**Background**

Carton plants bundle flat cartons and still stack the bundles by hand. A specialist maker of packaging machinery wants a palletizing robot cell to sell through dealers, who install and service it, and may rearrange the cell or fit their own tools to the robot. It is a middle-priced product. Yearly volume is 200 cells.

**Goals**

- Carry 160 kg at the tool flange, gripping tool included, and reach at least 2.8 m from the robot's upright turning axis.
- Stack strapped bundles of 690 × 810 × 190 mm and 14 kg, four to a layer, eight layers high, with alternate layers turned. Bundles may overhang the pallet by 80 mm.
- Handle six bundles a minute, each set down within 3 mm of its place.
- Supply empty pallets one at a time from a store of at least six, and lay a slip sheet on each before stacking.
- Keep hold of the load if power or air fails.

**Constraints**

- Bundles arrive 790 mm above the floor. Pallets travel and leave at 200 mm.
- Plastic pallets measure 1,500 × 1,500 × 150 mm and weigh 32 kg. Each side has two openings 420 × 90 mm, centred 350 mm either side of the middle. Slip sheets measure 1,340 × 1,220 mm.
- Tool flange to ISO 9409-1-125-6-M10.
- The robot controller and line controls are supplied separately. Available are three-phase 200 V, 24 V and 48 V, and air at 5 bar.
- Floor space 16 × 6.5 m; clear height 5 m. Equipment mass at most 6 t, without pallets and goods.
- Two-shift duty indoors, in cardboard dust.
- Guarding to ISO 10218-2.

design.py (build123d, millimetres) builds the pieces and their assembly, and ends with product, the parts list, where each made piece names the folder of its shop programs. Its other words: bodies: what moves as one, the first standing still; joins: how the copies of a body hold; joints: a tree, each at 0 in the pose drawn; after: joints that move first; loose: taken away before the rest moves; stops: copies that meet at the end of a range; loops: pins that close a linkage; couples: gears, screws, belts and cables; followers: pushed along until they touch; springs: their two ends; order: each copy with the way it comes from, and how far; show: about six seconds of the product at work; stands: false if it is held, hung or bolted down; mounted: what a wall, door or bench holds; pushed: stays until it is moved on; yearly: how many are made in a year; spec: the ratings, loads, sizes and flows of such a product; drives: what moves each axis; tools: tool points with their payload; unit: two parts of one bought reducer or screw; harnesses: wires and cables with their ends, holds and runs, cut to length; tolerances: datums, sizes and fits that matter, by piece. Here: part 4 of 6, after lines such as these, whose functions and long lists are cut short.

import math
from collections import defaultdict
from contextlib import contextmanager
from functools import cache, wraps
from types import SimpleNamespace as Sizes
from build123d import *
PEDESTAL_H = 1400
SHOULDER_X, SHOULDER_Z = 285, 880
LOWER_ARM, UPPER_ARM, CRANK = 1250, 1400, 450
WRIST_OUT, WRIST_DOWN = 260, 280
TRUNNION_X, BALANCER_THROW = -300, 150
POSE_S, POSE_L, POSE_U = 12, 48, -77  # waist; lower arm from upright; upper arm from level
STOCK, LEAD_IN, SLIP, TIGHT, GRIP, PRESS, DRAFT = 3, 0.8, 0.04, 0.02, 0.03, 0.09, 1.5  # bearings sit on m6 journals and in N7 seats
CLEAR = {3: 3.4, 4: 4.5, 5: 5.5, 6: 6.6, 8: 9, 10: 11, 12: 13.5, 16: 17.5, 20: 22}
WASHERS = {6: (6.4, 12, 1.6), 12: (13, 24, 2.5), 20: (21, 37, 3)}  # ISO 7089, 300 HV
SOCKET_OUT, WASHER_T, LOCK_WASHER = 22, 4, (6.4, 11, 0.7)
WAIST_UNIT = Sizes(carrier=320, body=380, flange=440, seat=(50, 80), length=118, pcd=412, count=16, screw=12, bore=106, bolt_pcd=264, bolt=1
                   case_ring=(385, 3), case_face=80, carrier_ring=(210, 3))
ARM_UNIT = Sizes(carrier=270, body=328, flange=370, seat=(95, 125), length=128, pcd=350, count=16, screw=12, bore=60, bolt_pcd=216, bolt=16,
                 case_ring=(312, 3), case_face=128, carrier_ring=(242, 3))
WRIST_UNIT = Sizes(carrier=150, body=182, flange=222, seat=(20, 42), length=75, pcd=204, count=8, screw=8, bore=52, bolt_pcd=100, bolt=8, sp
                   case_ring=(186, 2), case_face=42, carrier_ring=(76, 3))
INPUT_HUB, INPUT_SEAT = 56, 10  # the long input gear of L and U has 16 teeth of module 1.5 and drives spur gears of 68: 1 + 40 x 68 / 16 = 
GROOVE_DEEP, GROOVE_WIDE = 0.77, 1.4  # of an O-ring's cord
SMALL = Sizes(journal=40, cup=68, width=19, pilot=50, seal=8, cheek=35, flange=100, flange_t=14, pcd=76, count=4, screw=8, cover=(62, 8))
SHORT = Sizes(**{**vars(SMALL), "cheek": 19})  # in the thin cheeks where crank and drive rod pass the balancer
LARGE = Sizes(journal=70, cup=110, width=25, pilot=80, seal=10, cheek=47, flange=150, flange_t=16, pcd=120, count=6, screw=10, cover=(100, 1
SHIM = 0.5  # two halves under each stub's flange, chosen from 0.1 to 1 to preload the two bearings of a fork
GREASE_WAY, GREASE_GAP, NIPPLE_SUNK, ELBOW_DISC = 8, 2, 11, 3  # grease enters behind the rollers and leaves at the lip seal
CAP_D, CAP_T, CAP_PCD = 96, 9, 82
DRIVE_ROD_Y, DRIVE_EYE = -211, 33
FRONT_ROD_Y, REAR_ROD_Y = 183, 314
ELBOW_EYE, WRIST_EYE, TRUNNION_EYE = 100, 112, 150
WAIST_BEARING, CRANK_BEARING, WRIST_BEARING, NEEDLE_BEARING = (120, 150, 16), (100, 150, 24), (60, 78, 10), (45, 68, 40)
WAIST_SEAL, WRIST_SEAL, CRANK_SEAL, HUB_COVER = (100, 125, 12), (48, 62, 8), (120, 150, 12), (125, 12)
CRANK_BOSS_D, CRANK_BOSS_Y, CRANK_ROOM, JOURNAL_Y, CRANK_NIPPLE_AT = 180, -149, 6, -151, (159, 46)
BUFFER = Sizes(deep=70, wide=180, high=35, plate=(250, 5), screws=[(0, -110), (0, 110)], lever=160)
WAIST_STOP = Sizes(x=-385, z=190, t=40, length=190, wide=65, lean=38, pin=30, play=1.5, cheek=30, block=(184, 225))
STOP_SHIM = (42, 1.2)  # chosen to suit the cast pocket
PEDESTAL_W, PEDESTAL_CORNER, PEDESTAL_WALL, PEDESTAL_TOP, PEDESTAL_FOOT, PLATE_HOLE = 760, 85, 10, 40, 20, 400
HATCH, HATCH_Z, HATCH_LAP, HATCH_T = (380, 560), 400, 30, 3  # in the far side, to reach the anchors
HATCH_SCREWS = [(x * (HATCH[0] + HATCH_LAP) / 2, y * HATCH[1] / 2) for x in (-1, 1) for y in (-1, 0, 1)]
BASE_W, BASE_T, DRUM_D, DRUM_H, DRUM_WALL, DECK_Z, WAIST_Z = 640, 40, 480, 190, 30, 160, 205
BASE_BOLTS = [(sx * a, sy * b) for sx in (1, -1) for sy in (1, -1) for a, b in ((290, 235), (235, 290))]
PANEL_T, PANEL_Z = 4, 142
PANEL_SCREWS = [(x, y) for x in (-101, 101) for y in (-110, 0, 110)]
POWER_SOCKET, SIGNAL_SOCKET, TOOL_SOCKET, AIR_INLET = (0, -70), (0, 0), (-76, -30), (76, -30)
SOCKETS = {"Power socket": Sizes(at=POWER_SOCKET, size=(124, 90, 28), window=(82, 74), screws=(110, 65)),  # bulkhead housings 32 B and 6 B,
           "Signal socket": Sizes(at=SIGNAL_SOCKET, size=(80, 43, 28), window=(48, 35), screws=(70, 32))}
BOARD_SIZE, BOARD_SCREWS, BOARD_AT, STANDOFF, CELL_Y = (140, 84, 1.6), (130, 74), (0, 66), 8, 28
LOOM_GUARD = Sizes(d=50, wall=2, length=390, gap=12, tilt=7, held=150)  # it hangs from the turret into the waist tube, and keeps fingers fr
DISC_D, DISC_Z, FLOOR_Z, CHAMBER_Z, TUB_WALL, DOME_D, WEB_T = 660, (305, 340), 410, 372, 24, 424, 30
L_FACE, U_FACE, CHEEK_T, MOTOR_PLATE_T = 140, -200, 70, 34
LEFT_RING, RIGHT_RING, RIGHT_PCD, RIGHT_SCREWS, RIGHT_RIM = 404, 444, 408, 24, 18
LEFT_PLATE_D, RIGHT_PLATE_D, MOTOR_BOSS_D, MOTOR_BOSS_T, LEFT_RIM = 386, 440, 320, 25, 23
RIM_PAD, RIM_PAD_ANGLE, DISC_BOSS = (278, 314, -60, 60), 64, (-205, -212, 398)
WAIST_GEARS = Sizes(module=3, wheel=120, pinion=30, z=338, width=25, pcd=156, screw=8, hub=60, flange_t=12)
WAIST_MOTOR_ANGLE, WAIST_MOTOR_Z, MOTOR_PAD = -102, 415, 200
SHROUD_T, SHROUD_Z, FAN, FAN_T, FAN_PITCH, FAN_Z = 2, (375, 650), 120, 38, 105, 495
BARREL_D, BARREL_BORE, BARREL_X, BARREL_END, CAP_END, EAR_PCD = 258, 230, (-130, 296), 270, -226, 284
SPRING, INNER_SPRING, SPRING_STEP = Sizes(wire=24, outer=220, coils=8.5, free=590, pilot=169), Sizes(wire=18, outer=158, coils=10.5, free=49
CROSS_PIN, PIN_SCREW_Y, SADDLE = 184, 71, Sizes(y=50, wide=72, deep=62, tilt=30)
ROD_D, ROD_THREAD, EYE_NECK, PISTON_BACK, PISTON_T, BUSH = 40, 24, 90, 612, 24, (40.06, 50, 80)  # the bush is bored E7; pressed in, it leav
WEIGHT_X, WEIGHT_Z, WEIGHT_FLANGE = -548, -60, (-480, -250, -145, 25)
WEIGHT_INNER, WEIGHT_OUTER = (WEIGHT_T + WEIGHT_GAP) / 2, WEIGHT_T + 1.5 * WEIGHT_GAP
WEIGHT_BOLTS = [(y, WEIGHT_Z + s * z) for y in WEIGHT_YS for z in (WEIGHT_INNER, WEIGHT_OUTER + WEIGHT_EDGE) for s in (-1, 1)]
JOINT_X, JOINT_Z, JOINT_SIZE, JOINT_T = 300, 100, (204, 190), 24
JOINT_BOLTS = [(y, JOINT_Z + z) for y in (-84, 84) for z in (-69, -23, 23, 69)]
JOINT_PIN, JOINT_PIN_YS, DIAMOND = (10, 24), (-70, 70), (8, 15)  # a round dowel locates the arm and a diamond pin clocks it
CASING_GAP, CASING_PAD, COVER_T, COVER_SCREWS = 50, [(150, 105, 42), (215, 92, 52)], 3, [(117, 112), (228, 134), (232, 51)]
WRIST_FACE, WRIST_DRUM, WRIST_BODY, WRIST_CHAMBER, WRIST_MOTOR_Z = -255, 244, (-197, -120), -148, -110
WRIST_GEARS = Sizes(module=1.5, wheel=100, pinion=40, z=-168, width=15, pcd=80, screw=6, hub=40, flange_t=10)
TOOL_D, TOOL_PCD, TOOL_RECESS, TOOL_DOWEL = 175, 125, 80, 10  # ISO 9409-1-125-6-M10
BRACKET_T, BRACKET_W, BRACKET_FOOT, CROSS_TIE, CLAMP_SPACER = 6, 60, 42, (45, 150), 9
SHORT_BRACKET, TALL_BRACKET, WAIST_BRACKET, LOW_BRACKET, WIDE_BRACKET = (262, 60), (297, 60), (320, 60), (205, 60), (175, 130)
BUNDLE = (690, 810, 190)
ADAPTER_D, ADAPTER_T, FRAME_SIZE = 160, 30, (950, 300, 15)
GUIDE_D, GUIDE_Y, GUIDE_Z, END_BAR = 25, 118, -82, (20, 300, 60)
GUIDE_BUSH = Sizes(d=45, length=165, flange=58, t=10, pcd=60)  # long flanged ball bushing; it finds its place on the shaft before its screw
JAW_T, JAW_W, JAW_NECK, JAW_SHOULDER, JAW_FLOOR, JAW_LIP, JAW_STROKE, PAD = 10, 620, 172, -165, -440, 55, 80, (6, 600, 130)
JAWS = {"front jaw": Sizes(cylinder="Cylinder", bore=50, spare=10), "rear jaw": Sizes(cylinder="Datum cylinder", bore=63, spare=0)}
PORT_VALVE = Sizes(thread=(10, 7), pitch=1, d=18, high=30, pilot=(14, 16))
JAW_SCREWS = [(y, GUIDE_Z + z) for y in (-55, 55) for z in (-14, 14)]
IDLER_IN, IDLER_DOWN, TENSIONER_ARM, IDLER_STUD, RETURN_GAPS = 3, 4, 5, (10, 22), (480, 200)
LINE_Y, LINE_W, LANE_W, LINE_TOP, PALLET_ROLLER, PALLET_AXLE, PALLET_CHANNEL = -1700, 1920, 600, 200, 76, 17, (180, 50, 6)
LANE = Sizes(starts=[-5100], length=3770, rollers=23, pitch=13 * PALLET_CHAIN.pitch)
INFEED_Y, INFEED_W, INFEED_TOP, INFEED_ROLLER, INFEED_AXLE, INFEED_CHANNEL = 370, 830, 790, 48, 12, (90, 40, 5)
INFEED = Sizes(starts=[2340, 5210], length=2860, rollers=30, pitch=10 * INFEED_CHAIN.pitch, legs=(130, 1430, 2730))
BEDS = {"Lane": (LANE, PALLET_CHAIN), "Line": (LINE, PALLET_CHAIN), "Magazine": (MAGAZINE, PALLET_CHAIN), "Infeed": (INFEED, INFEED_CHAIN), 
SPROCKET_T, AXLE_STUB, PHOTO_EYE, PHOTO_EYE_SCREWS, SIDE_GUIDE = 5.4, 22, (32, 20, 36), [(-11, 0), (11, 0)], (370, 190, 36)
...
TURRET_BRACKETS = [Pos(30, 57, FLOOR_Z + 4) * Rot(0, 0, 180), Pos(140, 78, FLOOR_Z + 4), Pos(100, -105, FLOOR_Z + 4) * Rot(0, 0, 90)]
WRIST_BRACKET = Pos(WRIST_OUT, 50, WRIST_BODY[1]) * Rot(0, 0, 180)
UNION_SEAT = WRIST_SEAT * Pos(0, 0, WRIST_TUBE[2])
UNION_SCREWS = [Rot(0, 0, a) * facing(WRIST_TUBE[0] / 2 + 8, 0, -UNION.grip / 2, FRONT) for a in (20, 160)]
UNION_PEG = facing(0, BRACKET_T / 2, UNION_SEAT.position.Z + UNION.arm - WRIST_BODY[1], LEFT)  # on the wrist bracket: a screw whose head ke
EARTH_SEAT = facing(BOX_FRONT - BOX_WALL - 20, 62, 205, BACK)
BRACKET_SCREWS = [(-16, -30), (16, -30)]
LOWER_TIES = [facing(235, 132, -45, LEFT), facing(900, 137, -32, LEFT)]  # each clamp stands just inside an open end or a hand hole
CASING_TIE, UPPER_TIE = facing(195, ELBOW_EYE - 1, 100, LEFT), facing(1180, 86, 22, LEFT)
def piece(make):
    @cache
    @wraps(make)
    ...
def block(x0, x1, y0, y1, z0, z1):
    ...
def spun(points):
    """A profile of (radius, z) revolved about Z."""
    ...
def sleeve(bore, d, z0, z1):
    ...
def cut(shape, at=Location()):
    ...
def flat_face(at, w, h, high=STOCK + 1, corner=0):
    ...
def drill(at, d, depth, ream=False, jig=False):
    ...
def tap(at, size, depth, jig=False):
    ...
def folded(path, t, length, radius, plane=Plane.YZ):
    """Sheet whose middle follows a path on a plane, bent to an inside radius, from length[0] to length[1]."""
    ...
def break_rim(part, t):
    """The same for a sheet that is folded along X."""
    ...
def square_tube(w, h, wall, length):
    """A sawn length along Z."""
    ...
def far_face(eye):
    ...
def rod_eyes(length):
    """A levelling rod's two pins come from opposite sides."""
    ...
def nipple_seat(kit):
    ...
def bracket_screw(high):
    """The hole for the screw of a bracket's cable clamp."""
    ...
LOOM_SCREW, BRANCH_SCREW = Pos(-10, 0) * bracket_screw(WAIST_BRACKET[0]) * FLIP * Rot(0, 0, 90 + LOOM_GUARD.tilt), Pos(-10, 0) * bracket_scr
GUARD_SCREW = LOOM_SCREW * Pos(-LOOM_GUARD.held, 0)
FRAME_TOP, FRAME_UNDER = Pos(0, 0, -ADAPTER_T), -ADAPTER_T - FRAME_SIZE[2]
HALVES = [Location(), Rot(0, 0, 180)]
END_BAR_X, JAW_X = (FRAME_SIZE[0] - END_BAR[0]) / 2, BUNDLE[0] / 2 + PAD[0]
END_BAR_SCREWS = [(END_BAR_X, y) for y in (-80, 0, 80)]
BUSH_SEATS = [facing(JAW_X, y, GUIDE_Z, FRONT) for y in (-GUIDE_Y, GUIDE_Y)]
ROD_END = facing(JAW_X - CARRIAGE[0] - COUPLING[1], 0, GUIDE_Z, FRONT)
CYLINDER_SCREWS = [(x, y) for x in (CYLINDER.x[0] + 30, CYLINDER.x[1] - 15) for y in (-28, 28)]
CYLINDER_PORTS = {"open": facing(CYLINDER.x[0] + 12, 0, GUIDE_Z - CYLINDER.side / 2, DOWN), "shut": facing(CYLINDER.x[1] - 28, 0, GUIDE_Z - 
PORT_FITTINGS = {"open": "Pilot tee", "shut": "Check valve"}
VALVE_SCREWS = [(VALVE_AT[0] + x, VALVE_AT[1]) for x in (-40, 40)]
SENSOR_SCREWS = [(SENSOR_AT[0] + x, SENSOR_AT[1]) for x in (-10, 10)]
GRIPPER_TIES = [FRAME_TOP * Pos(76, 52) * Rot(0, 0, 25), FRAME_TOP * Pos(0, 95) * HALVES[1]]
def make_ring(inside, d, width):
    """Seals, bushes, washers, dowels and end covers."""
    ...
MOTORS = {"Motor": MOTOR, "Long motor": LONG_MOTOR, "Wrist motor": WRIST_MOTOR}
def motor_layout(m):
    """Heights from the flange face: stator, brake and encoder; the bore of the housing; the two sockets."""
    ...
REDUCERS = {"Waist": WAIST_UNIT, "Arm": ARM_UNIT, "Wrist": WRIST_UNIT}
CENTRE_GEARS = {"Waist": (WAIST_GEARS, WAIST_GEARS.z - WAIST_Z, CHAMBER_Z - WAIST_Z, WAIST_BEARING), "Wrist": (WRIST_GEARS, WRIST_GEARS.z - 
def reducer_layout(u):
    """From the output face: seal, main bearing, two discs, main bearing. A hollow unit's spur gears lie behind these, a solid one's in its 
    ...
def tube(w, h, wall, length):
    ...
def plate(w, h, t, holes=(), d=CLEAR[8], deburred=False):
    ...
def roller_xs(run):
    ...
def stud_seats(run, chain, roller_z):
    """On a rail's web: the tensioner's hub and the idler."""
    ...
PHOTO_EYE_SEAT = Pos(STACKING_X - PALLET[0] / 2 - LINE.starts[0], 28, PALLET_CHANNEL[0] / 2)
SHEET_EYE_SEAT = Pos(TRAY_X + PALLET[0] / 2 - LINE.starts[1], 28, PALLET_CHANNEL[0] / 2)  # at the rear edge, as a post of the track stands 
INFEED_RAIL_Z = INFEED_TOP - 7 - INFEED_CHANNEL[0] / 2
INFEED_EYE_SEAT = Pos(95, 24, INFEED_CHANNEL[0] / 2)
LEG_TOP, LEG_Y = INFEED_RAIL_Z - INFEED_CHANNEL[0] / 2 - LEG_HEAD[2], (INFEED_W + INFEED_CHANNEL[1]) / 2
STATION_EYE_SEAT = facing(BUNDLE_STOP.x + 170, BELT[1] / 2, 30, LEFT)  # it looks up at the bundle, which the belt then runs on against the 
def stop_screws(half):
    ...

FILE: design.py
@piece
def make_magazine_housing():
    (length, deep, high), t = HOUSING, 5
    with BuildPart() as part:
        folded([(t / 2, 0), (t / 2, high - t / 2), (deep - t / 2, high - t / 2), (deep - t / 2, 0)], t, (-length / 2, length / 2), t)
        cut(block(-FORK_TUBE[0] / 2 - 10, FORK_TUBE[0] / 2 + 10, -1, t + 1, -1, BACK_PLATE_Z), [Pos(s * PALLET_FORKS[2], 0) for s in (1, -1)])
        cut(block(-40, 40, -t - 1, 1, -1, 60), [Pos(s * HOSE_WAY, deep) for s in (1, -1)])
    return part.part


@piece
def make_housing_end():
    return plate(HOUSING[1], HOUSING[2], 5, deburred=True)


DECK_UNDER = BED[2] - BED_GROOVE + RUNNER[2] - SEAT_DEEP
DECK_TOP = DECK_UNDER + DECK[2]
REACH_RAILS = [Pos(s * RAIL_X, REACH_RAIL.at, BED[2] - BED_GROOVE) for s in (1, -1)]
LIFT_RAILS = [facing(s * RAIL_X, MAST_Y, LIFT_RAIL.at, RIGHT) for s in (1, -1)]
REACH_SEAT = Pos(REACH_CYLINDER.x, REACH_CYLINDER.y, BED[2])
LIFT_SEAT, ENTRY_SEAT = (Pos(c.x, c.y, DECK_TOP) for c in FORK_CYLINDERS.values())
# A check valve in the lift cylinder's lower port lets the air out only while there is pressure at the upper port, so raised pallets stay up if current or air fails
LIFT_PORTS = {"Check valve": facing(-LIFT_CYLINDER.side / 2, 25, 11, BACK) * Rot(0, 0, 90), "Pilot tee": facing(-LIFT_CYLINDER.side / 2, 25, LIFT_CYLINDER.length - 12, BACK) * Rot(0, 0, -90)}
REACH_SCREWS = [(x, y) for x in (-25, 25) for y in (12 - REACH_CYLINDER.dead, FORK_REACH[1] + REACH_CYLINDER.dead - 12)]
FORK_PLATE_SEAT = facing(0, MAST_Y - RUNNER[2] + SEAT_DEEP, FORK_PLATE_Z, RIGHT)
LIFT_ROD_END = Pos(0, 0, FORK_PLATE_Z + FORK_PLATE[1] / 2 - DECK_TOP)
# Both clamps of the hose loop stand outside the deck, so that it hangs clear of rail and runners
BED_BRACKET, DECK_BRACKET = (Pos(at) * Rot(0, 0, 90) for at in ((10 - BED[0] / 2, BED_Y, BED[2]), (-15 - DECK[0] / 2, 370, DECK_TOP)))


def rail_screws(at, rail):
    count = (rail.length - 40) // rail.pitch + 1
    return spots(at, [(0, (k - (count - 1) / 2) * rail.pitch) for k in range(count)])


def runners(at, rail):
    return spots(at, [(0, y - rail.at) for y in rail.runners])


def runner_screws(at, rail, t=0):
    return corners(lifted(runners(at, rail), RUNNER[2] + t), RUNNER_SCREWS, RUNNER_SCREWS)


def seen_from(seat, places):
    """Where places lie on a plate."""
    return [tuple((seat.inverse() * a).position)[:2] for a in places]


@cache
def make_ball_rail(upright):
    rail = LIFT_RAIL if upright else REACH_RAIL
    with BuildPart() as part:
        Box(RAIL[0], rail.length, RAIL[1], align=(Align.CENTER, Align.CENTER, Align.MIN))
        cut(spun([(0, 0), (3.5, 0), (3.5, RAIL[1] - 9), (5.5, RAIL[1] - 9), (5.5, RAIL[1]), (0, RAIL[1])]), rail_screws(Location(), rail))
    return part.part


@piece
def make_runner():
    wide, length, high = RUNNER
    with BuildPart() as part:
        add(block(-wide / 2, wide / 2, -length / 2, length / 2, 5.5, high))
        cut(block(-RAIL[0] / 2 - SLIP, RAIL[0] / 2 + SLIP, -length, length, 0, RAIL[1] + SLIP))
        cut(sleeve(0, 6, high - 12, high), corners(Location(), RUNNER_SCREWS, RUNNER_SCREWS))
    return part.part


@piece
def make_reach_cylinder():
    c = REACH_CYLINDER
    with BuildPart() as part:
        add(block(-c.wide / 2, c.wide / 2, -c.dead, FORK_REACH[1] + c.dead, 0, c.high - SLIP))
        with BuildSketch():  # the near foot locates it, and the far one is slotted
            with Locations(*[(x, y) for x, y in REACH_SCREWS if y < 0]):
                Circle(CLEAR[6] / 2)
            with Locations(*[(x, y) for x, y in REACH_SCREWS if y > 0]):
                SlotOverall(c.slot, CLEAR[6], rotation=90)
        extrude(amount=c.high, mode=Mode.SUBTRACT)
        for y in (-c.slider[1] / 2 - 20, FORK_REACH[1] + c.slider[1] / 2):  # end stops
            add(block(-15, 15, y, y + 20, 0, c.high + 12))
    return part.part


@piece
def make_reach_slider():
    c = REACH_CYLINDER
    with BuildPart() as part:
        add(Pos(0, 0, c.high) * plate(*c.slider))
        cut(sleeve(0, 6, -12, 0), corners(Pos(0, 0, c.high + c.slider[2]), *c.screws))
    return part.part


@cache
def make_upright_barrel(name):
    c = FORK_CYLINDERS[name]
    with BuildPart() as part:
        add(plate(c.side, c.side, c.length))
        cut(sleeve(0, c.bore, 20, 45 + c.stroke[1] - c.stroke[0]))
        cut(sleeve(0, c.rod, 20, c.length))
        cut(sleeve(0, c.screw[0], 0, 22), corners(Location(), c.screws, c.screws))
        if c is LIFT_CYLINDER:
            cut(sleeve(0, PORT_VALVE.thread[0], -PORT_VALVE.thread[1] - 2, 0), list(LIFT_PORTS.values()))
    return part.part


@piece
def make_entry_piston():
    """Its rod is not fixed to the lift arm, which rises off it."""
    c = ENTRY_CYLINDER
    with BuildPart() as part:
        add([sleeve(0, c.bore - 0.1, 20, 45), sleeve(0, c.rod - 0.1, 20, LIFT_ROD_END.position.Z + FORK_LIFT[0])])
    return part.part


@piece
def make_lift_piston():
    c, low = LIFT_CYLINDER, 20 - FORK_LIFT[0]
    with BuildPart() as part:
        add([sleeve(0, c.bore - 0.1, low, low + 25), sleeve(0, c.rod - 0.1, low, LIFT_ROD_END.position.Z)])
        cut(sleeve(0, 12, -20, 0), LIFT_ROD_END)
    return part.part


def rail_groove(at, y0, y1, deep, corner=0):
    flat_face(spots(at, [((RAIL_SEAT_W - RAIL[0]) / 2, (y0 + y1) / 2)]), RAIL_SEAT_W, y1 - y0, deep, corner)


def runner_grooves(length):
    """Across the underside of a plate."""
    flat_face([facing(s * RAIL_X, 0, SEAT_DEEP, DOWN) for s in (1, -1)], RUNNER_SEAT_W, length + 2 * RUN_OUT, SEAT_DEEP)


@piece
def make_magazine_bed():
    rails, end = [Pos(0, -BED_Y) * a for a in REACH_RAILS], BED[1] / 2 + 2 * RUN_OUT
    holes = seen_from(Pos(0, BED_Y), spots(REACH_SEAT, REACH_SCREWS) + spots(BED_BRACKET, BRACKET_SCREWS))
    with BuildPart() as part:
        add(plate(*BED, [(x, y) for x in (-200, 200) for y in (-750, 0, 750)], CLEAR[16]))
        with BuildSketch(), GridLocations(0, 750, 1, 2):
            RectangleRounded(400, 640, 30)
        extrude(amount=BED[2], mode=Mode.SUBTRACT)
        rail_groove(rails, -end, end, BED_GROOVE)
        tap(rail_screws(rails, REACH_RAIL) + spots(Pos(0, 0, BED[2]), holes), 6, BED[2] + 2, jig=True)
        tap(spots(Pos(0, 0, BED[2]), LEVELLING_SCREWS), 12, BED[2] + 4, jig=True)
    return part.part


@piece
def make_fork_deck():
    with BuildPart() as part:
        add(plate(*DECK, [(s * CLAMPING_X, DECK[1] / 4) for s in (1, -1)], CLAMPING_HOLE))
        runner_grooves(DECK[1])
        drill([Pos(0, -DECK_Y, -DECK_UNDER) * a for a in runner_screws(REACH_RAILS, REACH_RAIL, DECK[2] - SEAT_DEEP)], CLEAR[6], DECK[2] + 1)
        for c in FORK_CYLINDERS.values():
            drill(corners(Pos(c.x, c.y - DECK_Y, DECK[2]), c.screws, c.screws), CLEAR[c.screw[0]], DECK[2] + 1)
        tap(spots(Pos(0, -DECK_Y, -DECK_UNDER) * DECK_BRACKET, BRACKET_SCREWS), 6, DECK[2] + 2, jig=True)
    return part.part


@piece
def make_fork_mast():
    seat, corner = facing(0, SEAT_DEEP - MAST[1] / 2, LIFT_RAIL.at - DECK_TOP, RIGHT), 10
    with BuildPart() as part:
        square_tube(*MAST)
        rail_groove(seat, -LIFT_RAIL.length / 2 - corner, MAST[3] + RUN_OUT - seat.position.Z, SEAT_DEEP, corner)
        tap(rail_screws(seat, LIFT_RAIL), 6, MAST[2] + 1)
    return part.part


@piece
def make_mast_tie():
    return plate(*MAST_TIE)


TAB_SEAT = Pos(REACH_CYLINDER.x - DRIVE_TAB[0] / 4, REACH_CYLINDER.y, DECK_TOP)
LIFT_ARM_SEAT = Pos(0, FORK_PLATE_SEAT.position.Y - FORK_PLATE[2] + LIFT_ARM[1] / 2, DECK_TOP) * LIFT_ROD_END


@piece
def make_drive_tab():
    with BuildPart() as part:
        add(plate(*DRIVE_TAB))
        drill(corners(Pos(DRIVE_TAB[0] / 4, 0, DRIVE_TAB[2]), *REACH_CYLINDER.screws), CLEAR[6], DRIVE_TAB[2] + 1)
    return part.part


@piece
def make_fork_plate():
    with BuildPart() as part:
        add(plate(*FORK_PLATE, [(s * CLAMPING_X, 0) for s in (1, -1)], CLAMPING_HOLE))
        runner_grooves(FORK_PLATE[1])
        drill(spots(Pos(0, 0, FORK_PLATE[2]), seen_from(FORK_PLATE_SEAT, runner_screws(LIFT_RAILS, LIFT_RAIL))), CLEAR[6], FORK_PLATE[2] + 1)
    return part.part


@piece
def make_lift_arm():
    return plate(*LIFT_ARM, seen_from(LIFT_ARM_SEAT, [LIFT_SEAT]), CLEAR[12])


@piece
def make_magazine_fork():
    return tube(*FORK_TUBE)


@piece
def make_back_plate():
    wide, high, lip = BACK_PLATE
    with BuildPart() as part:
        folded([(2.5, 0), (2.5, high), (2.5 + polar(lip, 55)[0], high + polar(lip, 55)[1])], 5, (-wide / 2, wide / 2), 5)
        break_rim(part, 5)
    return part.part


BACK_PLATE_Y = LINE_Y + PALLET[1] / 2 + 10


@piece
def make_back_stay():
    with BuildPart() as part:
        with BuildSketch():
            Polygon((0, 0), (620, 0), (620, 30), (40, 470), (0, 470), align=None)
        extrude(amount=8)
    return part.part


@piece
def make_fence_bar():
    return tube(FENCE_BAR, FENCE_BAR, 2, FENCE_H - 2 * FENCE_RAIL)


@cache
def make_fence_rail(length):
    return tube(FENCE_RAIL, FENCE_RAIL, 2, length)


@cache
def make_mesh_panel(length):
    """Drawn as a plain sheet, as thick as two crossing wires."""
    return plate(length - FENCE_RAIL, FENCE_H - 2 * FENCE_RAIL - 2, 2 * MESH_WIRE)


@piece
def make_pallet():
    wide, high, y = PALLET_FORKS
    with BuildPart() as part:
        Box(*PALLET, align=(Align.CENTER, Align.CENTER, Align.MIN))
        tunnel = block(-PALLET[0], PALLET[0], y - wide / 2, y + wide / 2, (PALLET[2] - high) / 2, (PALLET[2] + high) / 2)
        cut(tunnel, [Rot(0, 0, a) for a in (0, 90, 180, 270)])
    return part.part


@piece
def make_bundle():
    """Flat cartons, drawn in where their two straps run."""
    length, wide, high = BUNDLE
    with BuildPart() as part:
        Box(*BUNDLE, align=(Align.CENTER, Align.CENTER, Align.MIN))
        chamfer(part.edges().group_by(Axis.Z)[0], 10)
        cut(block(-length, length, -7, 7, 14, high + 1) - block(4 - length / 2, length / 2 - 4, -8, 8, 0, high - 4), [Pos(0, y) for y in (-wide / 4, wide / 4)])
        cut(block(-length, length, -wide, wide, -2, 2) - block(8 - length / 2, length / 2 - 8, 8 - wide / 2, wide / 2 - 8, -3, 3), [Pos(0, 0, high * k / 6) for k in range(1, 6)])
    return part.part


@piece
def make_slip_sheets():
    return plate(*SLIP_SHEETS)


# ======== Assembly: where each copy stands, on which body, and in what order ========

PLACES, BODIES, JOINS, STEPS, MOUNTED = defaultdict(list), defaultdict(list, frame=[]), [], [[]], []


def axis_of(at, local=UP):
    return [round(v, 6) for v in (at * Pos(local)).position - at.position]


def point(at, x=0, y=0, z=0):
    return [round(v, 3) for v in (at * Pos(x, y, z)).position]


def place(name, body, at):
    names = []
    for a in listed(at):
        PLACES[name].append(a)
        names.append(f"{name}-{len(PLACES[name])}")
    BODIES[body] += names
    return names


def step(names, way, travel):
    STEPS[-1].append({"put": names, "from": list(way), "travel": travel} if any("put" in s for s in STEPS[-1]) else {"put": names})


def put(name, body, at, way=None, travel=100):
    """Places copies and brings them in from a way, or else along their own Z."""
    names, ways = place(name, body, at), defaultdict(list)
    for copy, a in zip(names, listed(at)):
        ways[tuple(way or axis_of(a))].append(copy)
    for w, copies in ways.items():
        step(copies, w, travel)
    return names


def screws(size, length, body, at):
    return put(f"Screw M{size}x{length}", body, at, travel=length + 2 * size + 5)


def from_aside(name, body, at, travel, aside):
    STEPS[-1].append({"put": place(name, body, at), "path": [axis_of(at, (0, 0, travel)), aside]})


def join(first, others, how):
    JOINS.extend([a, b, how] for a in listed(first) for b in listed(others))


@contextmanager
def group(name, way, travel):
    STEPS.append([])
    yield
    steps = STEPS.pop()
    STEPS[-1].append({"group": name, "steps": steps})
    step(["@" + name], way, travel)


BASE = Pos(0, 0, PEDESTAL_H)
TURRET = BASE * Rot(0, 0, POSE_S)
SHOULDER = link(TURRET, SHOULDER_X, SHOULDER_Z, 0)
LOWER, CRANKED = link(SHOULDER, 0, 0, 90 - POSE_L), link(SHOULDER, 0, 0, POSE_U)
ELBOW = link(SHOULDER, *polar(LOWER_ARM, 90 - POSE_L), 0)
UPPER = link(ELBOW, 0, 0, POSE_U)
WRIST = link(ELBOW, *polar(UPPER_ARM, POSE_U), 0)
DRIVE = link(SHOULDER, *polar(-CRANK, POSE_U), 90 - POSE_L) * Pos(0, DRIVE_ROD_Y)
REAR = link(SHOULDER, REAR_X, REAR_Z, 90 - POSE_L) * Pos(0, REAR_ROD_Y)
AHEAD = link(ELBOW, FRONT_X, FRONT_Z, POSE_U) * Pos(0, FRONT_ROD_Y)
TOOL = WRIST * Pos(WRIST_OUT, 0, -WRIST_DOWN) * Rot(0, 0, -POSE_S)
PULL_X, PULL_Z = Vector(SHOULDER_X - TRUNNION_X, 0).add(polar(BALANCER_THROW, 180 - POSE_L)).X, polar(BALANCER_THROW, 180 - POSE_L)[1]
PULL = math.hypot(PULL_X, PULL_Z)
BALANCER = link(TURRET, TRUNNION_X, SHOULDER_Z, math.degrees(math.atan2(PULL_Z, PULL_X)))
SPRING.fitted = BARREL_END + PISTON_BACK - PULL
INNER_SPRING.fitted = SPRING.fitted - 2 * SPRING_STEP
TO_LEFT, TO_RIGHT = axis_of(TURRET, LEFT), axis_of(TURRET, RIGHT)
PANEL = BASE * PANEL_SEAT
MOTOR_AT, CLAMPS, ROLLER_LEADS, EYE_LEADS = {}, {}, {}, {}


def coil(spring):
    return make_ring(spring.outer - 2 * spring.wire, spring.outer, spring.fitted)


@piece
def make_balancer_spring():
    return coil(SPRING)


@piece
def make_inner_spring():
    return coil(INNER_SPRING)


def put_clamp(name, d, body, seat, way, travel):
    CLAMPS[name] = {"by": put(f"Cable clamp {d}", body, seat, axis_of(seat, way), travel)[0], "at": point(seat, z=-5 - d / 2), "along": axis_of(seat, FRONT)}


def bracket_clamp(name, d, body, at):
    put_clamp(name, d, body, at * Pos(0, 0, -BRACKET_T / 2 - 12), DOWN, 20)
    screws(10, 16, body, lifted(at, BRACKET_T / 2))


def fit_clamp(name, d, body, at, length, way, travel):
    """A clamp that is locked by a nut on the tip of a long screw."""
    put_clamp(name, d, body, at * Pos(0, 0, -length), way, travel)
    put("Clamp nut", body, lifted(at, 12 - length), axis_of(at, way if way != DOWN else UP), travel)
    put(f"Hex screw M10x{length}", body, at, travel=length + 20)


def fit_bearing(name, at, outer_body, inner_body, housing, way=None):
    rings = place(f"{name} outer ring", outer_body, at) + place(f"{name} inner ring", inner_body, at)
    step(rings, way or axis_of(at), 140)
    join(rings[0], housing, "press")
    return rings[1]


def fit_eye(eye, housing, body, shaft_body, kit=SMALL, covered=False):
    """A tapered roller bearing and its lip seal; where the eye is open behind, an end cover first."""
    floor = eye * Pos(0, 0, -kit.seal - kit.width)
    if covered:
        join(put(f"End cover {kit.cover[0]}", body, lifted(floor, -GREASE_GAP - kit.cover[1])), housing, "press")
    cone = fit_bearing("Bearing 32014" if kit is LARGE else "Bearing 32008", floor, body, shaft_body, housing)
    join(put(f"Lip seal {kit.pilot}", body, eye * Pos(0, 0, -kit.seal), travel=20), housing, "press")
    return cone


def fit_pin(name, at, body, cones, kit=SMALL, travel=120):
    pin = put(name, body, at, travel=travel)
    join(pin, cones, "press")
    screws(kit.screw, 25 if kit is LARGE else 20, body, ring(lifted(at, kit.flange_t - kit.screw - 1), kit.pcd, kit.count))
    return pin


def fit_stub(name, at, body, cones, kit=SMALL, travel=120):
    seat = at * Pos(0, 0, SHIM)
    put("Elbow shim" if kit is LARGE else "Stub shim", body, [at * half for half in HALVES], travel=20)
    pin = fit_pin(name, seat, body, cones, kit, travel)
    put("Grease nipple", body, seat * (NECK_NIPPLE if name == "Plate stub" else nipple_seat(kit)), travel=25)
    return pin


def fit_capped_eye(eye, housing, body, shaft_body):
    return [fit_eye(eye, housing, body, shaft_body), fit_bearing("Bearing 32008", far_face(eye) * Pos(0, 0, -SMALL.seal - SMALL.width), body, shaft_body, housing)]


def close_eye(eye, body, shaft_body):
    far = far_face(eye)
    put("Lock nut", shaft_body, lifted(far, -SMALL.seal), travel=25)
    put("Bearing cap", body, far, travel=20)
    screws(5, 12, body, ring(lifted(far, CAP_T - 6), CAP_PCD, 4))
    put("Grease nipple", body, lifted(far, CAP_T), travel=20)


def fit_reducer(kind, at, case_body, carrier_body, turn):
    u, turned_at = REDUCERS[kind], at * Rot(0, 0, turn)
    inside = reducer_layout(u)
    names = place(f"{kind} reducer case", case_body, at) + place(f"{kind} reducer carrier", carrier_body, turned_at)
    names += place(f"{kind} reducer main bearing", case_body, [at * Pos(0, 0, inside.z[k]) for k in (0, 3)])
    names += place(f"{kind} reducer seal", case_body, lifted(at, 8))
    names += place(f"{kind} reducer disc", carrier_body, [turned_at * Pos(0, 0, z) for z in (inside.z[1], inside.z[2] + 1)])
    names += place(f"{kind} reducer crankshaft", carrier_body, ring(turned_at, 2 * u.crank_r, 3, 0))
    step(names, UP, 0)
    for (size, cord), body, face in ((u.case_ring, case_body, at * Pos(0, 0, u.case_face)), (u.carrier_ring, carrier_body, at * FLIP)):
        put(f"O-ring {size}x{cord}", body, lifted(face, -GROOVE_DEEP * cord / 2), travel=u.length + 30)

def fit_centre_gear(kind, at, body, turn, bearing, housing, housing_body):
    """The reducer's input stands on the press table to take its gear and its bearing, and is then lowered into the reducer."""
    gears, seat, ceiling = CENTRE_GEARS[kind][:3]
    hub, top, journal = (at * Rot(0, 0, turn) * Pos(0, 0, z) for z in (0, seat, ceiling))
    with group(body, UP, 100):
        shaft = put(f"{kind} reducer input", body, hub)
        put(f"{kind} gear", body, top)
        screws(gears.screw, 25 if gears.screw == 8 else 16, body, ring(lifted(top, gears.width - gears.screw - 1), gears.pcd, 6))
        rings = place(f"{bearing} inner ring", body, journal) + place(f"{bearing} outer ring", housing_body, journal)
        step(rings, UP, 100)
        join(rings[0], shaft, "press")
    join(rings[1], housing, "glue")  # anaerobic retaining compound of medium strength, so that the reversing tooth load doesn't make the ring creep


def fit_motor(axis, kind, at, body, gear, gear_z, turn=0):
    """A motor is fitted with its gear on the shaft."""
    m, rotor, shaft = MOTORS[kind], f"{axis} rotor", at * Rot(0, 0, turn)
    inside, MOTOR_AT[axis] = motor_layout(m), at
    with group(f"{axis} motor", axis_of(at), max(120, 10 - gear_z)):
        names = [place(f"{kind} {part}", body, at)[0] for part in ("housing", "stator", "brake", "encoder")]
        names += place(f"{kind} bearing", body, [at * Pos(0, 0, z) for z in (m.flange - 12, inside.brake[1])])
        step(names + place(f"{kind} rotor", rotor, shaft), UP, 0)
        put(f"O-ring {round(m.spigot + 4)}x3", body, lifted(at, 1.2), axis_of(at, DOWN))
        put(gear, rotor, lifted(shaft, gear_z), axis_of(at, DOWN))
        if "pinion" in gear:
            end = shaft * Pos(0, 0, -m.end - 1) * FLIP
            put(f"Shaft washer {m.shaft}", rotor, end, travel=30)
            screws(m.end_screw, 20, rotor, lifted(end, WASHER_T))
        else:
            screws(m.end_screw, 100, rotor, shaft * Pos(0, 0, gear_z + INPUT_SEAT) * FLIP)
    screws(m.screw, 35 if m.screw == 12 else 25, body, ring(lifted(at, m.flange), m.pcd, 4))


def assemble_waist():
    foot = put("Pedestal foot", "frame", Location())
    shells = put("Pedestal shell", "frame", HALVES[0]) + put("Pedestal hatch shell", "frame", HALVES[1])
    join(foot + put("Pedestal top", "frame", Pos(0, 0, PEDESTAL_H - PEDESTAL_TOP)), shells, "weld")  # MAG seams all round
    join(shells[0], shells[1], "weld")
    MOUNTED.extend(foot)
    put("Pedestal hatch", "frame", HALVES[1] * HATCH_SEAT)
    screws(6, 12, "frame", spots(lifted(HALVES[1] * HATCH_SEAT, HATCH_T), HATCH_SCREWS))
    u, seat = WAIST_UNIT, TURRET * WAIST_SEAT
    with group("waist", UP, 100):
        turret = put("Turret", "turret", TURRET)
        join(put("Waist seal", "turret", TURRET * Pos(0, 0, CHAMBER_Z + WAIST_BEARING[2] + 2), DOWN, 140), turret, "press")
        with group("waist reducer", DOWN, 140):
            fit_reducer("Waist", seat, "turret", "frame", -POSE_S)
            fit_centre_gear("Waist", seat, "waist gear", WAIST_MOTOR_ANGLE + 180 / WAIST_GEARS.wheel, "Bearing 6824", turret, "turret")
        screws(u.screw, 50, "turret", ring(seat * facing(0, 0, u.seat[0], DOWN), u.pcd, u.count))
        with group("base", DOWN, 140):
            base = put("Base", "frame", BASE)
            put("Stop lever", "stop lever", BASE * WAIST_STOP_SEAT * Pos(0, 0, WAIST_STOP.play) * Rot(0, 0, WAIST_STOP.lean), UP)
            put("Shim 30", "frame", [BASE * WAIST_STOP_SEAT * Pos(0, 0, z) for z in (0, STOP_GAP - STOP_SHIM[1])], UP)
            join(put("Stop pin", "frame", BASE * STOP_PIN_SEAT, travel=200), base, "press")
            put("Drain plug", "frame", BASE * WAIST_DRAIN, travel=30)
        screws(u.bolt, 70, "frame", [a * FLIP for a in carrier_bolts(BASE * Pos(0, 0, DECK_Z + 1), u)])
        join(put("Waist tube", "frame", BASE, DOWN, 440), base, "press")
    for x, y in BASE_BOLTS:
        from_aside("Washer M20", "frame", BASE * Pos(x, y, BASE_T - 2), 20, [2 * x, 2 * y, 0])
        from_aside("Screw M20x70", "frame", BASE * Pos(x, y, BASE_T - 2 + WASHERS[20][2]), 85, [2 * x, 2 * y, 0])
    put("Earth lock washer", "frame", BASE * EARTH_SEAT, travel=120)
    put("Screw M6x10", "frame", lifted(BASE * EARTH_SEAT, LOCK_WASHER[2]), travel=120)
    fit_clamp("base", 31, "frame", BASE * BASE_TIE, 80, BACK, 270)
    for bracket, at in zip(("Waist bracket", "Tall bracket", "Low bracket"), TURRET_BRACKETS):
        put(bracket, "turret", TURRET * at, travel=700)
        screws(6, 16, "turret", spots(lifted(TURRET * at, BRACKET_T), BRACKET_SCREWS))
    (waist, tall, low), guard = (TURRET * at for at in TURRET_BRACKETS), LOOM_GUARD
    bracket_clamp("shoulder", 15, "turret", tall * bracket_screw(TALL_BRACKET[0]))
    bracket_clamp("conduit", 31, "turret", low * bracket_screw(LOW_BRACKET[0]) * Rot(0, 0, -28))
    bracket_clamp("guard", guard.d, "turret", waist * GUARD_SCREW)
    bracket_clamp("left branch", 23, "turret", waist * BRANCH_SCREW)
    guard_at = waist * LOOM_SCREW * facing(-guard.gap - guard.length, 0, -BRACKET_T / 2 - 17 - guard.d / 2, FRONT)
    join(put("Loom guard", "turret", guard_at, travel=guard.length), CLAMPS.pop("guard")["by"], "clamp")
    put_clamp("turret", 31, "turret", waist * LOOM_SCREW * Pos(0, 0, -BRACKET_T / 2 - CLAMP_SPACER - 12), FRONT, 40)
    put("Clamp spacer", "turret", waist * LOOM_SCREW * Pos(0, 0, -BRACKET_T / 2 - CLAMP_SPACER), UP, 40)
    screws(10, 25, "turret", lifted(waist * LOOM_SCREW, BRACKET_T / 2))
    put("Grease plug", "turret", [TURRET * a for a in WAIST_PLUGS])
    put("Stop pad", "turret", [TURRET * a for a in (*STOP_SEATS, FALL_SEAT)])
    put("Thin stop pad", "turret", TURRET * RISE_SEAT)
    put("Buffer", "turret", TURRET * BUFFER_SEAT)
    screws(8, 20, "turret", spots(lifted(TURRET * BUFFER_SEAT, BUFFER.plate[1]), BUFFER.screws))
    put("Eye bolt", "turret", TURRET * EYE_BOLT)  # shimmed so that its ring points to the hook
    put("Hoist ring", "turret", [TURRET * a for a in HOIST_RINGS])
    screws(16, 25, "turret", TURRET * Pos(DISC_BOSS))  # keeps clean the thread for the shipping brace
    fit_motor("S", "Motor", TURRET * WAIST_MOTOR_SEAT, "turret", "Waist pinion", WAIST_GEARS.z - WAIST_MOTOR_Z, WAIST_MOTOR_ANGLE)
    face = TURRET * SHROUD_SEAT * Pos(0, 0, SHROUD_T)
    with group("fan", TO_RIGHT, 260):
        put("Motor shroud", "turret", TURRET * WAIST_MOTOR_SEAT * Pos(0, 0, -WAIST_MOTOR_Z))
        put("Fan", "turret", face * Pos(0, FAN_Z))
        screws(4, 45, "turret", corners(face * Pos(0, FAN_Z, FAN_T), FAN_PITCH, FAN_PITCH))
        put("Nyloc nut M4", "turret", corners(face * Pos(0, FAN_Z, -SHROUD_T) * FLIP, FAN_PITCH, FAN_PITCH), travel=180)
    screws(6, 12, "turret", spots(face, SHROUD_SCREWS))


def assemble_shoulder():
    u = ARM_UNIT
    with group("shoulder", UP, 500):
        arm = put("Lower arm", "lower arm", LOWER)
        join(put("End cover", "lower arm", LOWER * facing(0, L_FACE - 13, 0, LEFT)), arm, "press")
        put("Stop pad", "lower arm", [LOWER * a for a in FOLD_SEATS], travel=30)
        join(put("End cover", "lower arm", lifted(LOWER * CRANK_BOSS, -CRANK_FLOOR - CRANK_ROOM - HUB_COVER[1])), arm, "press")
        # The rollers slide along the plain inner ring, so that each reducer alone locates its link.
        # The bearing comes apart: each ring is pressed onto its own seat, and no force passes through the rollers.
        bearing = LOWER * CRANK_BOSS * Pos(0, 0, -CRANK_FLOOR)
        join(put("Bearing NU1020 outer ring", "lower arm", bearing), arm, "press")
        join(put("Crank seal", "lower arm", lifted(LOWER * CRANK_BOSS, -CRANK_SEAL[2]), travel=20), arm, "press")
        put("Grease nipple M10", "lower arm", LOWER * CRANK_NIPPLE, travel=25)
        fit_clamp("lower root", 15, "lower arm", LOWER * LOWER_TIES[0], 70, BACK, 500)
        fit_clamp("lower tip", 15, "lower arm", LOWER * LOWER_TIES[1], 120, FRONT, 460)
        with group("crank", TO_RIGHT, 60):
            crank = put("Crank", "crank", CRANKED)
            journal = put("Crank journal", "crank", CRANKED * JOURNAL_SEAT)
            join(journal, crank + put("Bearing NU1020 inner ring", "crank", bearing, TO_LEFT), "press")
    for seat, body, turn in zip(ARM_SEATS, ("lower arm", "crank"), (POSE_L - 90, POSE_U)):
        with group(f"{body} reducer", axis_of(TURRET * seat), u.length + 30):
            fit_reducer("Arm", TURRET * seat, "turret", body, turn)
        screws(u.bolt, 130, body, carrier_bolts(TURRET * seat * Rot(0, 0, turn) * Pos(0, 0, reducer_layout(u).z[4]), u))
    left, right = (TURRET * a for a in lifted(ARM_SEATS, u.seat[1]))
    put("Left motor plate", "turret", left)
    screws(u.screw, 65, "turret", ring(lifted(left, MOTOR_BOSS_T - u.screw - 1), u.pcd, u.count))
    screws(u.screw, 50, "turret", ring(right, u.pcd, u.count))
    put("Right motor plate", "turret", right)
    screws(10, 25, "turret", ring(lifted(right, RIGHT_RIM - 11), RIGHT_PCD, RIGHT_SCREWS))
    put("Grease plug", "turret", [plate * a for plate in (left, right) for a in PLATE_PLUGS])
    for axis, kind, at in (("L", "Long motor", left * Rot(0, 0, 180)), ("U", "Motor", right)):
        fit_motor(axis, kind, at * Pos(0, 0, MOTOR_PLATE_T), "turret", "Arm reducer input", -u.seat[1] - MOTOR_PLATE_T)


def assemble_balancer():
    back, out = axis_of(BALANCER, BACK), axis_of(BALANCER, FRONT)
    rod, eye_at, pin_at = BALANCER * facing(PULL, 0, 0, BACK), BALANCER * facing(PULL, 0, 0, RIGHT), LOWER * BALANCER_PIN
    with group("balancer", axis_of(pin_at, LEFT), 400):
        housing = put("Balancer housing", "balancer", BALANCER)
        join(put("Rod bush", "balancer", BALANCER * BUSH_SEAT * Pos(0, 0, -BUSH[2])), housing, "press")
        trunnions = [fit_eye(BALANCER * eye, housing, "balancer", "turret") for eye in both(0, 0, TRUNNION_EYE)]
        put("Balancer spring", "balancer", BALANCER * facing(BARREL_END, 0, 0, BACK), travel=450)
        put("Inner spring", "balancer", BALANCER * facing(BARREL_END - SPRING_STEP, 0, 0, BACK), travel=450)
        with group("spring rod", back, 650):
            put("Balancer rod", "balancer rod", rod)
            put("Spring plate", "balancer rod", lifted(rod, PISTON_BACK))
        eye = put("Rod eye", "balancer rod", eye_at, out)
        needle = fit_bearing("Bearing NA6909", eye_at * Pos(0, 0, -NEEDLE_BEARING[2] / 2), "balancer rod", "lower arm", eye)  # with retaining compound on its outer ring
        put("Grease nipple", "balancer rod", eye_at * EYE_NIPPLE, travel=20)
        pin = put("Balancer pin", "lower arm", pin_at, travel=CROSS_PIN)
        join(pin, needle, "press")
        for side in lifted([pin_at, pin_at * FLIP], NEEDLE_BEARING[2] / 2):  # two collars keep the needle bearing in the middle
            put("Shim 45", "lower arm", side)
            join(put("Pin collar", "lower arm", lifted(side, SHIM)), pin, "clamp")
            screws(8, 20, "lower arm", side * Pos(0, 0, SHIM) * COLLAR_SCREW)
        put("Balancer cap", "balancer", BALANCER, back, 200)
        screws(10, 35, "balancer", ring(lifted(BALANCER * BARREL_MOUTH, 18), EAR_PCD, 4))
    screws(12, 50, "lower arm", [pin_at * a for a in lifted(PIN_SCREWS, -13)])
    for at, cone in zip(fork(TRUNNIONS, SHORT), trunnions):
        fit_stub("Short stub", TURRET * at, "turret", cone, SHORT, 80)
    put("Jack plug", "balancer", BALANCER * JACK_SEAT, travel=40)  # once the jack screw has been backed out


def assemble_arm():
    with group("upper arm", axis_of(TURRET, (0.8, 0, 0.6)), 300):
        casing = put("Elbow casing", "upper arm", UPPER)
        for name, y in zip(("Dowel", "Diamond pin"), JOINT_PIN_YS):
            join(put(name, "upper arm", UPPER * facing(JOINT_X - JOINT_PIN[1] / 2, y, JOINT_Z, FRONT)), casing, "press")
        fit_clamp("upper root", 15, "upper arm", UPPER * CASING_TIE, 80, FRONT, 150)
        with group("arm tube", axis_of(UPPER, FRONT), 100):
            arm = put("Upper arm", "upper arm", UPPER)
            fit_clamp("upper tip", 15, "upper arm", UPPER * UPPER_TIE, 70, FRONT, 300)
        for y, z in JOINT_BOLTS:  # tightened to 65 N m: 30 kN each, or 100 MPa under the washer, against 13 kN of load
            seat, aside = UPPER * facing(JOINT_X + JOINT_T, y, z, FRONT), axis_of(UPPER, (0, 3 * y, 0))
            from_aside("Washer M12", "upper arm", seat, 10, aside)
            from_aside("Screw M12x50", "upper arm", seat * Pos(0, 0, WASHERS[12][2]), 55, aside)
        elbow = [fit_eye(UPPER * eye, casing, "upper arm", "lower arm", LARGE, covered=True) for eye in both(0, 0, ELBOW_EYE)]
        tip = [fit_eye(UPPER * eye, arm, "upper arm", "wrist", covered=True) for eye in both(UPPER_ARM, 0, WRIST_EYE)]
    stubs = [fit_stub(name, LOWER * at, "lower arm", cone, LARGE) for name, at, cone in zip(("Plate stub", "Elbow stub"), fork(both(LOWER_ARM, 0, ELBOW_EYE), LARGE), elbow)]
    with group("drive rod", axis_of(DRIVE), 200):
        rod = put("Drive rod", "drive rod", DRIVE)
        cones = {body: [fit_eye(DRIVE * eye, rod, "drive rod", body) for eye in both(x, 0, DRIVE_EYE)] for x, body in ((0, "crank"), (LOWER_ARM, "upper arm"))}
    for name, (at, kit), cone in zip(("Short stub", "Stub shaft"), CRANK_STUBS, cones["crank"]):
        fit_stub(name, CRANKED * at, "crank", cone, kit, 80)
    for at, cone in zip(ROD_FORK, cones["upper arm"]):
        fit_stub("Stub shaft", UPPER * at, "upper arm", cone, travel=80)
    for name, levels in (("Counterweight bottom", [-WEIGHT_OUTER]), ("Counterweight", [-WEIGHT_INNER, WEIGHT_INNER]), ("Counterweight top", [WEIGHT_OUTER])):
        put(name, "crank", [CRANKED * Pos(0, 0, WEIGHT_Z + z) for z in levels], axis_of(CRANKED, BACK))
    screws(12, 50, "crank", [CRANKED * facing(WEIGHT_X + 28, y, z, FRONT) for y, z in WEIGHT_BOLTS])
    with group("elbow plate", TO_LEFT, 100):
        join(stubs[0], fit_capped_eye(ELBOW * PLATE_HUB, put("Elbow plate", "elbow plate", ELBOW), "elbow plate", "lower arm"), "press")
    close_eye(ELBOW * PLATE_HUB, "elbow plate", "lower arm")
    assemble_wrist()
    for at, cone in zip(fork(both(0, 0, WRIST_EYE)), tip):
        fit_stub("Stub shaft", WRIST * at, "wrist", cone, travel=80)
    for name, frame, length, pins in (("Rear rod", REAR, LOWER_ARM, {"turret": TURRET * TURRET_PIN, "elbow plate": ELBOW * PLATE_PINS[0]}),
                                      ("Front rod", AHEAD, UPPER_ARM, {"elbow plate": ELBOW * PLATE_PINS[1], "wrist": WRIST * WRIST_PIN})):
        body, eyes = name.lower(), [frame * eye for eye in rod_eyes(length)]
        with group(body, axis_of(frame), 200):
            rod = put(name, body, frame)
            cones = [fit_capped_eye(eye, rod, body, carrier) for eye, carrier in zip(eyes, pins)]
        for eye, pair, (carrier, at) in zip(eyes, cones, pins.items()):
            fit_pin("Link pin", at, carrier, pair)
            close_eye(eye, body, carrier)


def assemble_wrist():
    u, seat = WRIST_UNIT, WRIST * WRIST_SEAT
    with group("wrist", DOWN, 500):
        housing = put("Wrist housing", "wrist", WRIST)
        ceiling = WRIST * Pos(WRIST_OUT, 0, WRIST_CHAMBER)
        join(put("Wrist seal", "wrist", lifted(ceiling, WRIST_BEARING[2] + 2), DOWN, 140), housing, "press")
        with group("wrist reducer", DOWN, 140):
            fit_reducer("Wrist", seat, "wrist", "flange", -POSE_S)
            fit_centre_gear("Wrist", seat, "wrist gear", 180 / WRIST_GEARS.wheel - 90, "Bearing 6812", housing, "wrist")
        screws(u.screw, 40, "wrist", ring(seat * facing(0, 0, u.seat[0], DOWN), u.pcd, u.count))
        with group("tool flange", DOWN, 180):
            flange = put("Tool flange", "flange", TOOL)
            join(put("Wrist tube", "flange", seat), flange, "press")
            put("Grease plug", "flange", TOOL * WRIST_DRAIN, travel=30)
        screws(u.bolt, 30, "flange", carrier_bolts(TOOL * facing(0, 0, u.bolt + 1, DOWN), u))
        put("Grease plug", "wrist", [WRIST * a for a in WRIST_PLUGS])
        put("Wrist bracket", "wrist", WRIST * WRIST_BRACKET)
        screws(6, 16, "wrist", spots(lifted(WRIST * WRIST_BRACKET, BRACKET_T), BRACKET_SCREWS))
        screws(6, 10, "wrist", WRIST * WRIST_BRACKET * UNION_PEG)
        fit_motor("T", "Wrist motor", WRIST * WRIST_MOTOR_SEAT * Rot(0, 0, 90), "wrist", "Wrist pinion", WRIST_GEARS.z - WRIST_MOTOR_Z)


def assemble_gripper():
    top = TOOL * FRAME_TOP
    join(put("Dowel", "flange", TOOL * facing(TOOL_PCD / 2, 0, 12, DOWN)), "Tool flange-1", "press")
    put("Tool adapter", "flange", TOOL, DOWN)
    with group("gripper", DOWN, 100):
        put("Gripper frame", "flange", TOOL)
        for half, jaw in zip(HALVES, JAWS):
            step(place(f"{JAWS[jaw].cylinder} barrel", "flange", TOOL * half) + place(f"{JAWS[jaw].cylinder} piston", jaw, TOOL * half), DOWN, 100)
            screws(6, 25, "flange", spots(top * half, CYLINDER_SCREWS))
            for side, fitting in PORT_FITTINGS.items():
                put(fitting, "flange", TOOL * half * CYLINDER_PORTS[side], travel=30)
        put("Valve", "flange", TOOL, DOWN)
        put("Bundle sensor", "flange", TOOL, DOWN)
        screws(4, 25, "flange", spots(top, VALVE_SCREWS + SENSOR_SCREWS))
        for name, at in zip(("gripper", "hoses"), GRIPPER_TIES):
            fit_clamp(name, 12, "flange", TOOL * at, 130, DOWN, 40)
        for half, jaw in zip(HALVES, JAWS):
            at = TOOL * half
            put("Floating joint", jaw, at * ROD_END)
            with group(jaw, axis_of(at, FRONT), 300):
                put("Jaw carriage", jaw, at)
                put("Guide bush", jaw, [at * a for a in BUSH_SEATS], travel=180)
                screws(6, 25, jaw, ring([at * a for a in lifted(BUSH_SEATS, GUIDE_BUSH.t)], GUIDE_BUSH.pcd, 4))
            screws(10, 65, jaw, at * facing(JAW_X - 11, 0, GUIDE_Z, FRONT))
            blade = put("Jaw", jaw, at, DOWN) if JAWS[jaw].spare else put("Datum jaw", jaw, at * facing(JAW_X, 0, 0, FRONT), DOWN)
            screws(8, 25, jaw, [at * facing(JAW_X + JAW_T, y, z, FRONT) for y, z in JAW_SCREWS])
            join(put("Jaw pad", jaw, at * facing(JAW_X, 0, JAW_FLOOR + BUNDLE_STOP.high + 10 + PAD[2] / 2, BACK)), blade, "glue")
        put("Guide shaft", "flange", [TOOL * Pos(0, y, GUIDE_Z) for y in (-GUIDE_Y, GUIDE_Y)], FRONT, FRAME_SIZE[0])
        for half in HALVES:
            put("End bar", "flange", TOOL * half, axis_of(half, FRONT))
            screws(8, 30, "flange", spots(top * half, END_BAR_SCREWS))
            screws(8, 25, "flange", [TOOL * half * facing(FRAME_SIZE[0] / 2, y, GUIDE_Z, FRONT) for y in (-GUIDE_Y, GUIDE_Y)])
    for at in ring(TOOL * facing(0, 0, FRAME_UNDER, DOWN), TOOL_PCD, 6):
        from_aside("Screw M10x60", "flange", at, 190, axis_of(TOOL, (0, -JAW_W, 0)))
    step(place("Union rotor", "flange", WRIST * UNION_SEAT) + place("Union stator", "wrist", WRIST * UNION_SEAT), UP, 180)
    put("Set screw M5x8", "flange", [WRIST * UNION_SEAT * a for a in UNION_SCREWS], travel=15)


def assemble_covers():
    put("Casing cover", "upper arm", UPPER * COVER_SEAT, travel=30)
    screws(5, 12, "upper arm", spots(lifted(UPPER * COVER_SEAT, COVER_T), COVER_SCREWS))
    outside = PANEL * Pos(0, 0, PANEL_T)
    posts_at = outside * Pos(*BOARD_AT) * FLIP
    with group("panel", BACK, 100):
        panel = put("Connector panel", "frame", PANEL)
        join(put("Standoff", "frame", corners(posts_at, *BOARD_SCREWS), BACK), panel, "press")
        put("Battery board", "frame", lifted(posts_at, STANDOFF))
        screws(3, 6, "frame", corners(lifted(posts_at, STANDOFF + BOARD_SIZE[2]), *BOARD_SCREWS))
        for name, socket in SOCKETS.items():
            put(name, "frame", outside * Pos(*socket.at))
            screws(4, 10, "frame", corners(outside * Pos(*socket.at, 5), *socket.screws))
        put("Tool socket", "frame", outside * Pos(*TOOL_SOCKET))
        put("Air inlet", "frame", outside * Pos(*AIR_INLET))
        put("Panel nut", "frame", [a * FLIP for a in spots(PANEL, [TOOL_SOCKET, AIR_INLET])], travel=30)
    screws(5, 12, "frame", spots(outside, PANEL_SCREWS))


def roller_bed(bed, kind, x, y, between, rail_z, rail_top, roller_z, guided=False):
    """The rollers are stood in the far rail, the chain is closed round their sprockets, and the near rail is pushed onto their axles."""
    (run, chain), far = BEDS[bed], y + between / 2
    wall = (INFEED_CHANNEL if kind == "Infeed" else PALLET_CHANNEL)[2]
    rails = put(f"{bed} rail", "frame", Pos(x, far, rail_z))
    join(put(f"{bed} chain guard", "frame", Pos(x, far, rail_top + chain.guard[1] - 5) * FLIP, UP), rails, "weld")  # stitched
    slack_z = roller_z - IDLER_DOWN * chain.pitch - chain.root / 2 - chain.high
    join(put(f"{bed} return guide", "frame", Pos(x + RETURN_GAPS[0], far, slack_z) * FLIP, RIGHT), rails, "weld")
    for name, seat in zip(("tensioner", "idler"), stud_seats(run, chain, roller_z)):
        put(f"Chain {name} {chain.size}", "frame", Pos(x, far) * seat, travel=40)
        put("Nyloc nut M10", "frame", lifted(Pos(x, far) * seat * FLIP, wall), travel=30)
    first, *others = [facing(x + at, y, roller_z, RIGHT) for at in roller_xs(run)]
    driver = put(f"{kind} drive roller", "frame", first, travel=70)
    put(f"{kind} roller", "frame", others, travel=60)
    web = first * Pos(0, 0, -between / 2) * FLIP
    put(f"Axle nut M{chain.nut}", "frame", lifted(web, wall), travel=30)
    ROLLER_LEADS[driver[0]] = web * Pos(0, 0, AXLE_STUB)
    loop = place(f"{bed} chain", "frame", Pos(x, far - chain.y, roller_z))
    STEPS[-1].append({"put": loop, "in_place": "wound"})
    near_at = Pos(x + run.length, y - between / 2, rail_z) * HALVES[1]
    if not guided:
        return rails + put(f"{bed} rail", "frame", near_at, RIGHT, 20)
    with group("rail with side guide", RIGHT, 60):
        near = put(f"{bed} rail", "frame", near_at)
        join(put("Side guide", "frame", Pos(x + 10, y - between / 2, rail_top)), near, "weld")
    return rails + near


def fit_photo_eye(signal, at):
    eye = put("Photo eye", "frame", at)
    screws(4, 45, "frame", spots(lifted(at, PHOTO_EYE[2]), PHOTO_EYE_SCREWS))
    EYE_LEADS[signal] = eye[0], at * facing(0, PHOTO_EYE[1] / 2, 12, LEFT)

def assemble_conveyors():
    heights = PALLET_CHANNEL[0] / 2, PALLET_CHANNEL[0], LINE_TOP - PALLET_ROLLER / 2
    for s in (1, -1):
        MOUNTED.extend(roller_bed("Lane", "Lane", LANE.starts[0], LINE_Y + s * (LINE_W - LANE_W) / 2, LANE_W, *heights))
    for bed in ("Line", "Magazine"):
        for x in BEDS[bed][0].starts:
            MOUNTED.extend(roller_bed(bed, "Pallet", x, LINE_Y, LINE_W, *heights))
    fit_photo_eye("PALLET", PLACES["Line rail"][0] * PHOTO_EYE_SEAT)  # stops the pallet at the stacking place, where the drive roller's brake holds it
    fit_photo_eye("SHEET", PLACES["Line rail"][2] * SHEET_EYE_SEAT)  # stops the pallet beneath the sheet lifter, once its rear edge has passed
    rail_top = INFEED_RAIL_Z + INFEED_CHANNEL[0] / 2
    for bed in ("Infeed", "Short infeed"):
        run = BEDS[bed][0]
        for start in run.starts:
            stands = [start + x for x in run.legs if abs(start + x - MAGAZINE_X) > HOUSING[0] / 2]
            for x in stands:
                legs = []
                for y, half in zip((INFEED_Y - LEG_Y, INFEED_Y + LEG_Y), HALVES):
                    MOUNTED.extend(put("Levelling foot", "frame", Pos(x, y)))
                    put("Foot nut", "frame", facing(x, y, LEG_Z - LEG_FOOT_T, DOWN), UP)
                    foot = put("Leg foot", "frame", Pos(x, y, LEG_Z - LEG_FOOT_T))
                    legs += put("Leg", "frame", Pos(x, y, LEG_Z))
                    join(legs[-1], foot + put("Leg head", "frame", Pos(x, y, LEG_TOP)), "weld")
                    join(legs[-1], put("Leg gusset", "frame", Pos(x, y) * half * facing(0, -LEG / 2, LEG_TOP, RIGHT)), "weld")
                join(put("Leg brace", "frame", facing(x, INFEED_Y - LEG_Y + LEG / 2, LEG_BRACE_Z, LEFT), FRONT), legs, "weld")
            with group(f"infeed from {start}", UP, 100):
                roller_bed(bed, "Infeed", start, INFEED_Y, INFEED_W, INFEED_RAIL_Z, rail_top, INFEED_TOP - INFEED_ROLLER / 2, start == INFEED.starts[0])
                fit_photo_eye(f"ZONE_{start}", Pos(start, INFEED_Y + INFEED_W / 2, INFEED_RAIL_Z) * INFEED_EYE_SEAT)
            for s in (1, -1):
                heads = spots([facing(x, INFEED_Y + s * LEG_Y, LEG_TOP, DOWN) for x in stands], HEAD_SCREWS)
                put("Nyloc nut M8", "frame", [a * FLIP for a in lifted(heads, -LEG_HEAD[2] - INFEED_CHANNEL[2])], (0, s, 0))
                screws(8, 25, "frame", heads)


def assemble_pick_station():
    at, beams = Pos(STATION_X, INFEED_Y), []
    top = 2 * STATION_POST + STATION_TUBE
    for x in STATION_BEAMS:
        legs = put("Station post", "frame", [at * Pos(x, y) for y in STATION_LEGS])
        beams += put("Station beam", "frame", at * facing(x, -CABINET_GAP / 2, STATION_POST + STATION_TUBE / 2, LEFT), UP)
        post = put("Station post", "frame", at * Pos(x, 0, STATION_POST + STATION_TUBE))
        join(beams[-1], legs + post, "weld")
        join(post, put("Leg head", "frame", at * Pos(x, 0, top)), "weld")
        MOUNTED.extend(legs)
    for side in HALVES:
        middle = at * side * Pos(0, (CABINET_GAP + CABINET[1]) / 2, STATION_POST - 5)
        cabinet = put("Cabinet", "frame", middle, axis_of(side, LEFT))
        join(cabinet, put("Cabinet side", "frame", middle * facing(0, CABINET[1] / 2 - 2, CABINET[2] / 2, LEFT)), "weld")
        join(cabinet, beams + put("Cabinet end", "frame", [middle * half * facing(CABINET[0] / 2, 0, CABINET[2] / 2, FRONT) for half in HALVES], travel=30), "weld")
    belt = at * Pos(0, 0, top + LEG_HEAD[2])
    step(place("Station belt", "frame", belt) + place("Belt drive", "frame", belt), UP, 400)
    screws(8, 20, "frame", spots([at * facing(x, 0, top, DOWN) for x in STATION_BEAMS], HEAD_SCREWS))
    put("Bundle stop", "frame", belt * facing(BUNDLE_STOP.x - BUNDLE_STOP.t, 0, 0, FRONT), UP)
    screws(6, 25, "frame", [belt * a for a in stop_screws(BELT[1] / 2 + BUNDLE_STOP.leg)])
    fit_photo_eye("STATION", belt * STATION_EYE_SEAT)


FAR_TRACK = Pos(TRACK_X, LINE_Y + TRACK_GAUGE / 2, 1.5 * TRACK_CHANNEL[0] + TRACK_POST)
DISPENSER, COLUMN = Pos(MAGAZINE_X, HOUSING_Y), Pos(*LIFTER_AT, LIFTER_FOOT[2])
